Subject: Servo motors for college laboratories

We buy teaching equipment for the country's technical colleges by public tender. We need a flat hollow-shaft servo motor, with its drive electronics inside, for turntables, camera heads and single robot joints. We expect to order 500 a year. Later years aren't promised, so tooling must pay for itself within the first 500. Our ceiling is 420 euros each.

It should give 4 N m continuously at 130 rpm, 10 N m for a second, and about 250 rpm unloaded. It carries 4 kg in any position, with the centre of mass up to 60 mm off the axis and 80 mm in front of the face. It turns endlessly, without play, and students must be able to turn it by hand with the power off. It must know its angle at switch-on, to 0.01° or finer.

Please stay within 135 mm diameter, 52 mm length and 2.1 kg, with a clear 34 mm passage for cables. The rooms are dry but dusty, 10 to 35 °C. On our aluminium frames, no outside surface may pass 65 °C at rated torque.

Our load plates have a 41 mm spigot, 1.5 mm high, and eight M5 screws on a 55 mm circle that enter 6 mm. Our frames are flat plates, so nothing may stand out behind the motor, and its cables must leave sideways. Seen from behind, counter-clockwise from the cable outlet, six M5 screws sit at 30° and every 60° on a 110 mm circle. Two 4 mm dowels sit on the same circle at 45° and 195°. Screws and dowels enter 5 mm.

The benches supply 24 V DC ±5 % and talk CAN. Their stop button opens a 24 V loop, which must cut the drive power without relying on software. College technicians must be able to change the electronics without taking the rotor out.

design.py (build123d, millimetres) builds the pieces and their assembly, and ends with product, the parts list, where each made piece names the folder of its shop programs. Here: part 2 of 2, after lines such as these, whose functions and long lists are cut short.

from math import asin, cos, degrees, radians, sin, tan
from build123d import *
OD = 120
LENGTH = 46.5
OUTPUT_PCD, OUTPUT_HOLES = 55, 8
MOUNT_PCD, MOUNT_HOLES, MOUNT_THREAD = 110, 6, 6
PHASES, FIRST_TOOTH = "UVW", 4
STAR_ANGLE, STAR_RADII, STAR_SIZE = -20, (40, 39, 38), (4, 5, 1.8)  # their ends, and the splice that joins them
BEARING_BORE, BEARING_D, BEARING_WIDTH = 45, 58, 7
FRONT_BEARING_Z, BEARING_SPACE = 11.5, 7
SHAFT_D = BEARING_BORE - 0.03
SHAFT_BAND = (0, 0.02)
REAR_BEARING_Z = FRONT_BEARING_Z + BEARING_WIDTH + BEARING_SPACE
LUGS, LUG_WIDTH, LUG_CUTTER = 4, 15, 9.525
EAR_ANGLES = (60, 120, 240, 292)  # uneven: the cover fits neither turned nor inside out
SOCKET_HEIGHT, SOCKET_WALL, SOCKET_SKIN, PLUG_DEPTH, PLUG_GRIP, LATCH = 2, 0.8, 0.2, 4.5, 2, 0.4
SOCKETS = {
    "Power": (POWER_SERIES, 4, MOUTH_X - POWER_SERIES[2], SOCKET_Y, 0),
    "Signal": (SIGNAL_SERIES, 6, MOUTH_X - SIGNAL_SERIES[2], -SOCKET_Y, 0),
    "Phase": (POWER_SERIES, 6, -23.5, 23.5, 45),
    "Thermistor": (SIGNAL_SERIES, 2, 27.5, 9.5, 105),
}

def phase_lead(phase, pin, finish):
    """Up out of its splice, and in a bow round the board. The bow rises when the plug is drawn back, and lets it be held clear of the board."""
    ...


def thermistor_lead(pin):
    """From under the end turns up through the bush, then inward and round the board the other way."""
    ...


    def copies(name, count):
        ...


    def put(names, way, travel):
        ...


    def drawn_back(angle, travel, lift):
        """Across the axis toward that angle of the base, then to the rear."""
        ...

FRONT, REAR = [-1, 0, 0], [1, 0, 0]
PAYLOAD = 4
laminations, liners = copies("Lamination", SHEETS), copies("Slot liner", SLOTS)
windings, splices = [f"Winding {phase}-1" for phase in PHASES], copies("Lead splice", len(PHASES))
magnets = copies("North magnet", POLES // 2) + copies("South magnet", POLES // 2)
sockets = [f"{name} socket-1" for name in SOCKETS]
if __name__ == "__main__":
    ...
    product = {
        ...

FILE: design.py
        "joints": [{"name": "output", "type": "hinge", "on": "base", "moves": "rotor", "at": [FRONT_BEARING_Z + BEARING_WIDTH, 0, OD / 2], "axis": REAR}],
        # 12 coils of 16 turns a phase give 0.8 N m an ampere of phase amplitude: 5 A rated, 13 A peak; 130 rpm under rated load, 250 free.
        "drives": [{"joint": "output", "by": ["Winding U-1", "North magnet-1"], "rated": 4, "peak": 10, "speed": 780, "brake": False}],
        # With its centre as far out as the rim, the payload takes 2.4 of the rated 4 N m
        "tools": [{"on": "Rotor cap-1", "at": [0, 0, OD / 2], "payload_kg": PAYLOAD}],
        "carries": [{"on": ["Rotor cap-1"], "newtons": 10 * PAYLOAD}],
        # Rails: 24 V +-5% from the machine's supply at the Power socket, 3 A rated and 11 A for a second, behind a slow 7 A fuse, a MOSFET against
        #   reversed leads and a 600 W surge clamp. The bridges and their 50 V capacitors hang on it by a second MOSFET, which starts softly.
        #   5 V 0.6 A from the step-down converter, for the encoder; from that 3.3 V 0.2 A by a linear regulator, for controller and CAN.
        # Motor: three MOSFET half bridges with shunts, limited to 13 A, by two leads a phase from the Phase plug to the splices; the windings end in star.
        #   From 26 V a comparator switches in 8 ohm of brake resistors (80 W, 2 J a stop); longer braking goes into the winding.
        # Encoder: the reader is soldered under the board and speaks SPI to the controller, with no cable.
        # Thermistor: two leads from the Thermistor plug to an analogue input.
        # Stop: the machine's stop button opens a 24 V, 5 mA loop at the Signal socket. That takes the 24 V off the bridges and, through an AND gate,
        #   puts the gate driver to sleep. The controller stays alive and reads the loop, but can't override it. CAN and PWM come in there too.
        # There is no brake and no fan: without power a load that isn't balanced swings down.
        # The machine's cables end at the two sockets in the notch and are tied to its frame; the load's pass through the bore.
        "cables": [
            *[phase_lead(phase, pin, f"{colour} plastic") for phase, colour in zip(PHASES, ("yellow", "green", "blue")) for pin in (0, 1)],
            *[thermistor_lead(pin) for pin in (0, 1)],
        ],
        "order": [
            {"put": ["Base-1"]},
            put(copies("Dowel", 2), REAR, 20),
            put(["Bearing outer ring-1", "Bearing inner ring-1"], FRONT, 20),
            put(["Bearing outer ring-2", "Bearing inner ring-2"], REAR, 30),
            {"group": "stator", "steps": [
                {"put": ["End insulator-1"]},
                *[put([name], REAR, 5) for name in laminations],
                put(["End insulator-2"], REAR, 5),
                put(liners, REAR, 30),
                put(["Thermistor-1"], REAR, 5),
                *[{"put": [name], "in_place": "wound"} for name in windings],
                {"put": ["Star splice-1"], "path": drawn_back(STAR_ANGLE - 90, STAR_SIZE[1], 10)},
                put(splices, REAR, 10),
                put(["Lead bush-1"], REAR, 10),
            ]},
            put(["@stator"], FRONT, 35),
            {"group": "bell", "steps": [
                {"put": ["Rotor cap-1"]},
                put(["Rotor sleeve-1"], REAR, 50),
                put(magnets, REAR, 45),
            ]},
            put(["@bell"], FRONT, 50),
            put(["Wave spring-1"], REAR, 20),
            put(["Encoder hub-1"], REAR, 20),
            put(["Hub key-1"], REAR, 15),
            put(["Retaining ring-1"], REAR, 10),
            put(["Encoder ring-1"], REAR, 15),
            put(["Thermal pad-1"], REAR, 15),
            {"group": "driver", "steps": [
                {"put": ["Driver board-1"]},
                put(sockets, REAR, 5),
                put(["Encoder reader-1"], FRONT, 5),
            ]},
            put(["@driver"], REAR, 15),
            put(copies("Board screw", LUGS), REAR, 15),
            # Both plugs have been on their leads since the stator was wound, and have passed the base's floor ahead of the bush
            *[{"put": [f"{name} plug-1"], "path": drawn_back(SOCKETS[name][4], PLUG_DEPTH + 1, 10)} for name in ("Phase", "Thermistor")],
            put(["Rear cover-1"], REAR, 10),
            put(copies("Cover screw", len(EAR_ANGLES)), REAR, 10),
        ],
        "show": [
            {"move": {"output": 90}, "seconds": 1},
            {"move": {"output": -60}, "seconds": 1.2},
            {"move": {"output": 0}, "seconds": 0.8},
            {"move": {"output": 720}, "seconds": 3, "steady": True},
        ],
        "stands": False,
        "mounted": ["Base-1"],
        "tolerances": {"Rotor cap": {"features": [{"at": [0, SHAFT_D / 2, REAR_BEARING_Z + BEARING_WIDTH / 2], "size": list(SHAFT_BAND), "ra": 0.8}]}},
        "spec": {"grams": 1700, "size": [LENGTH, OD, OD], "volts": 24,
                 "mates": [["Rotor cap-1", f"PCD {OUTPUT_PCD}"], ["Base-1", f"PCD {MOUNT_PCD}"]]},
    }
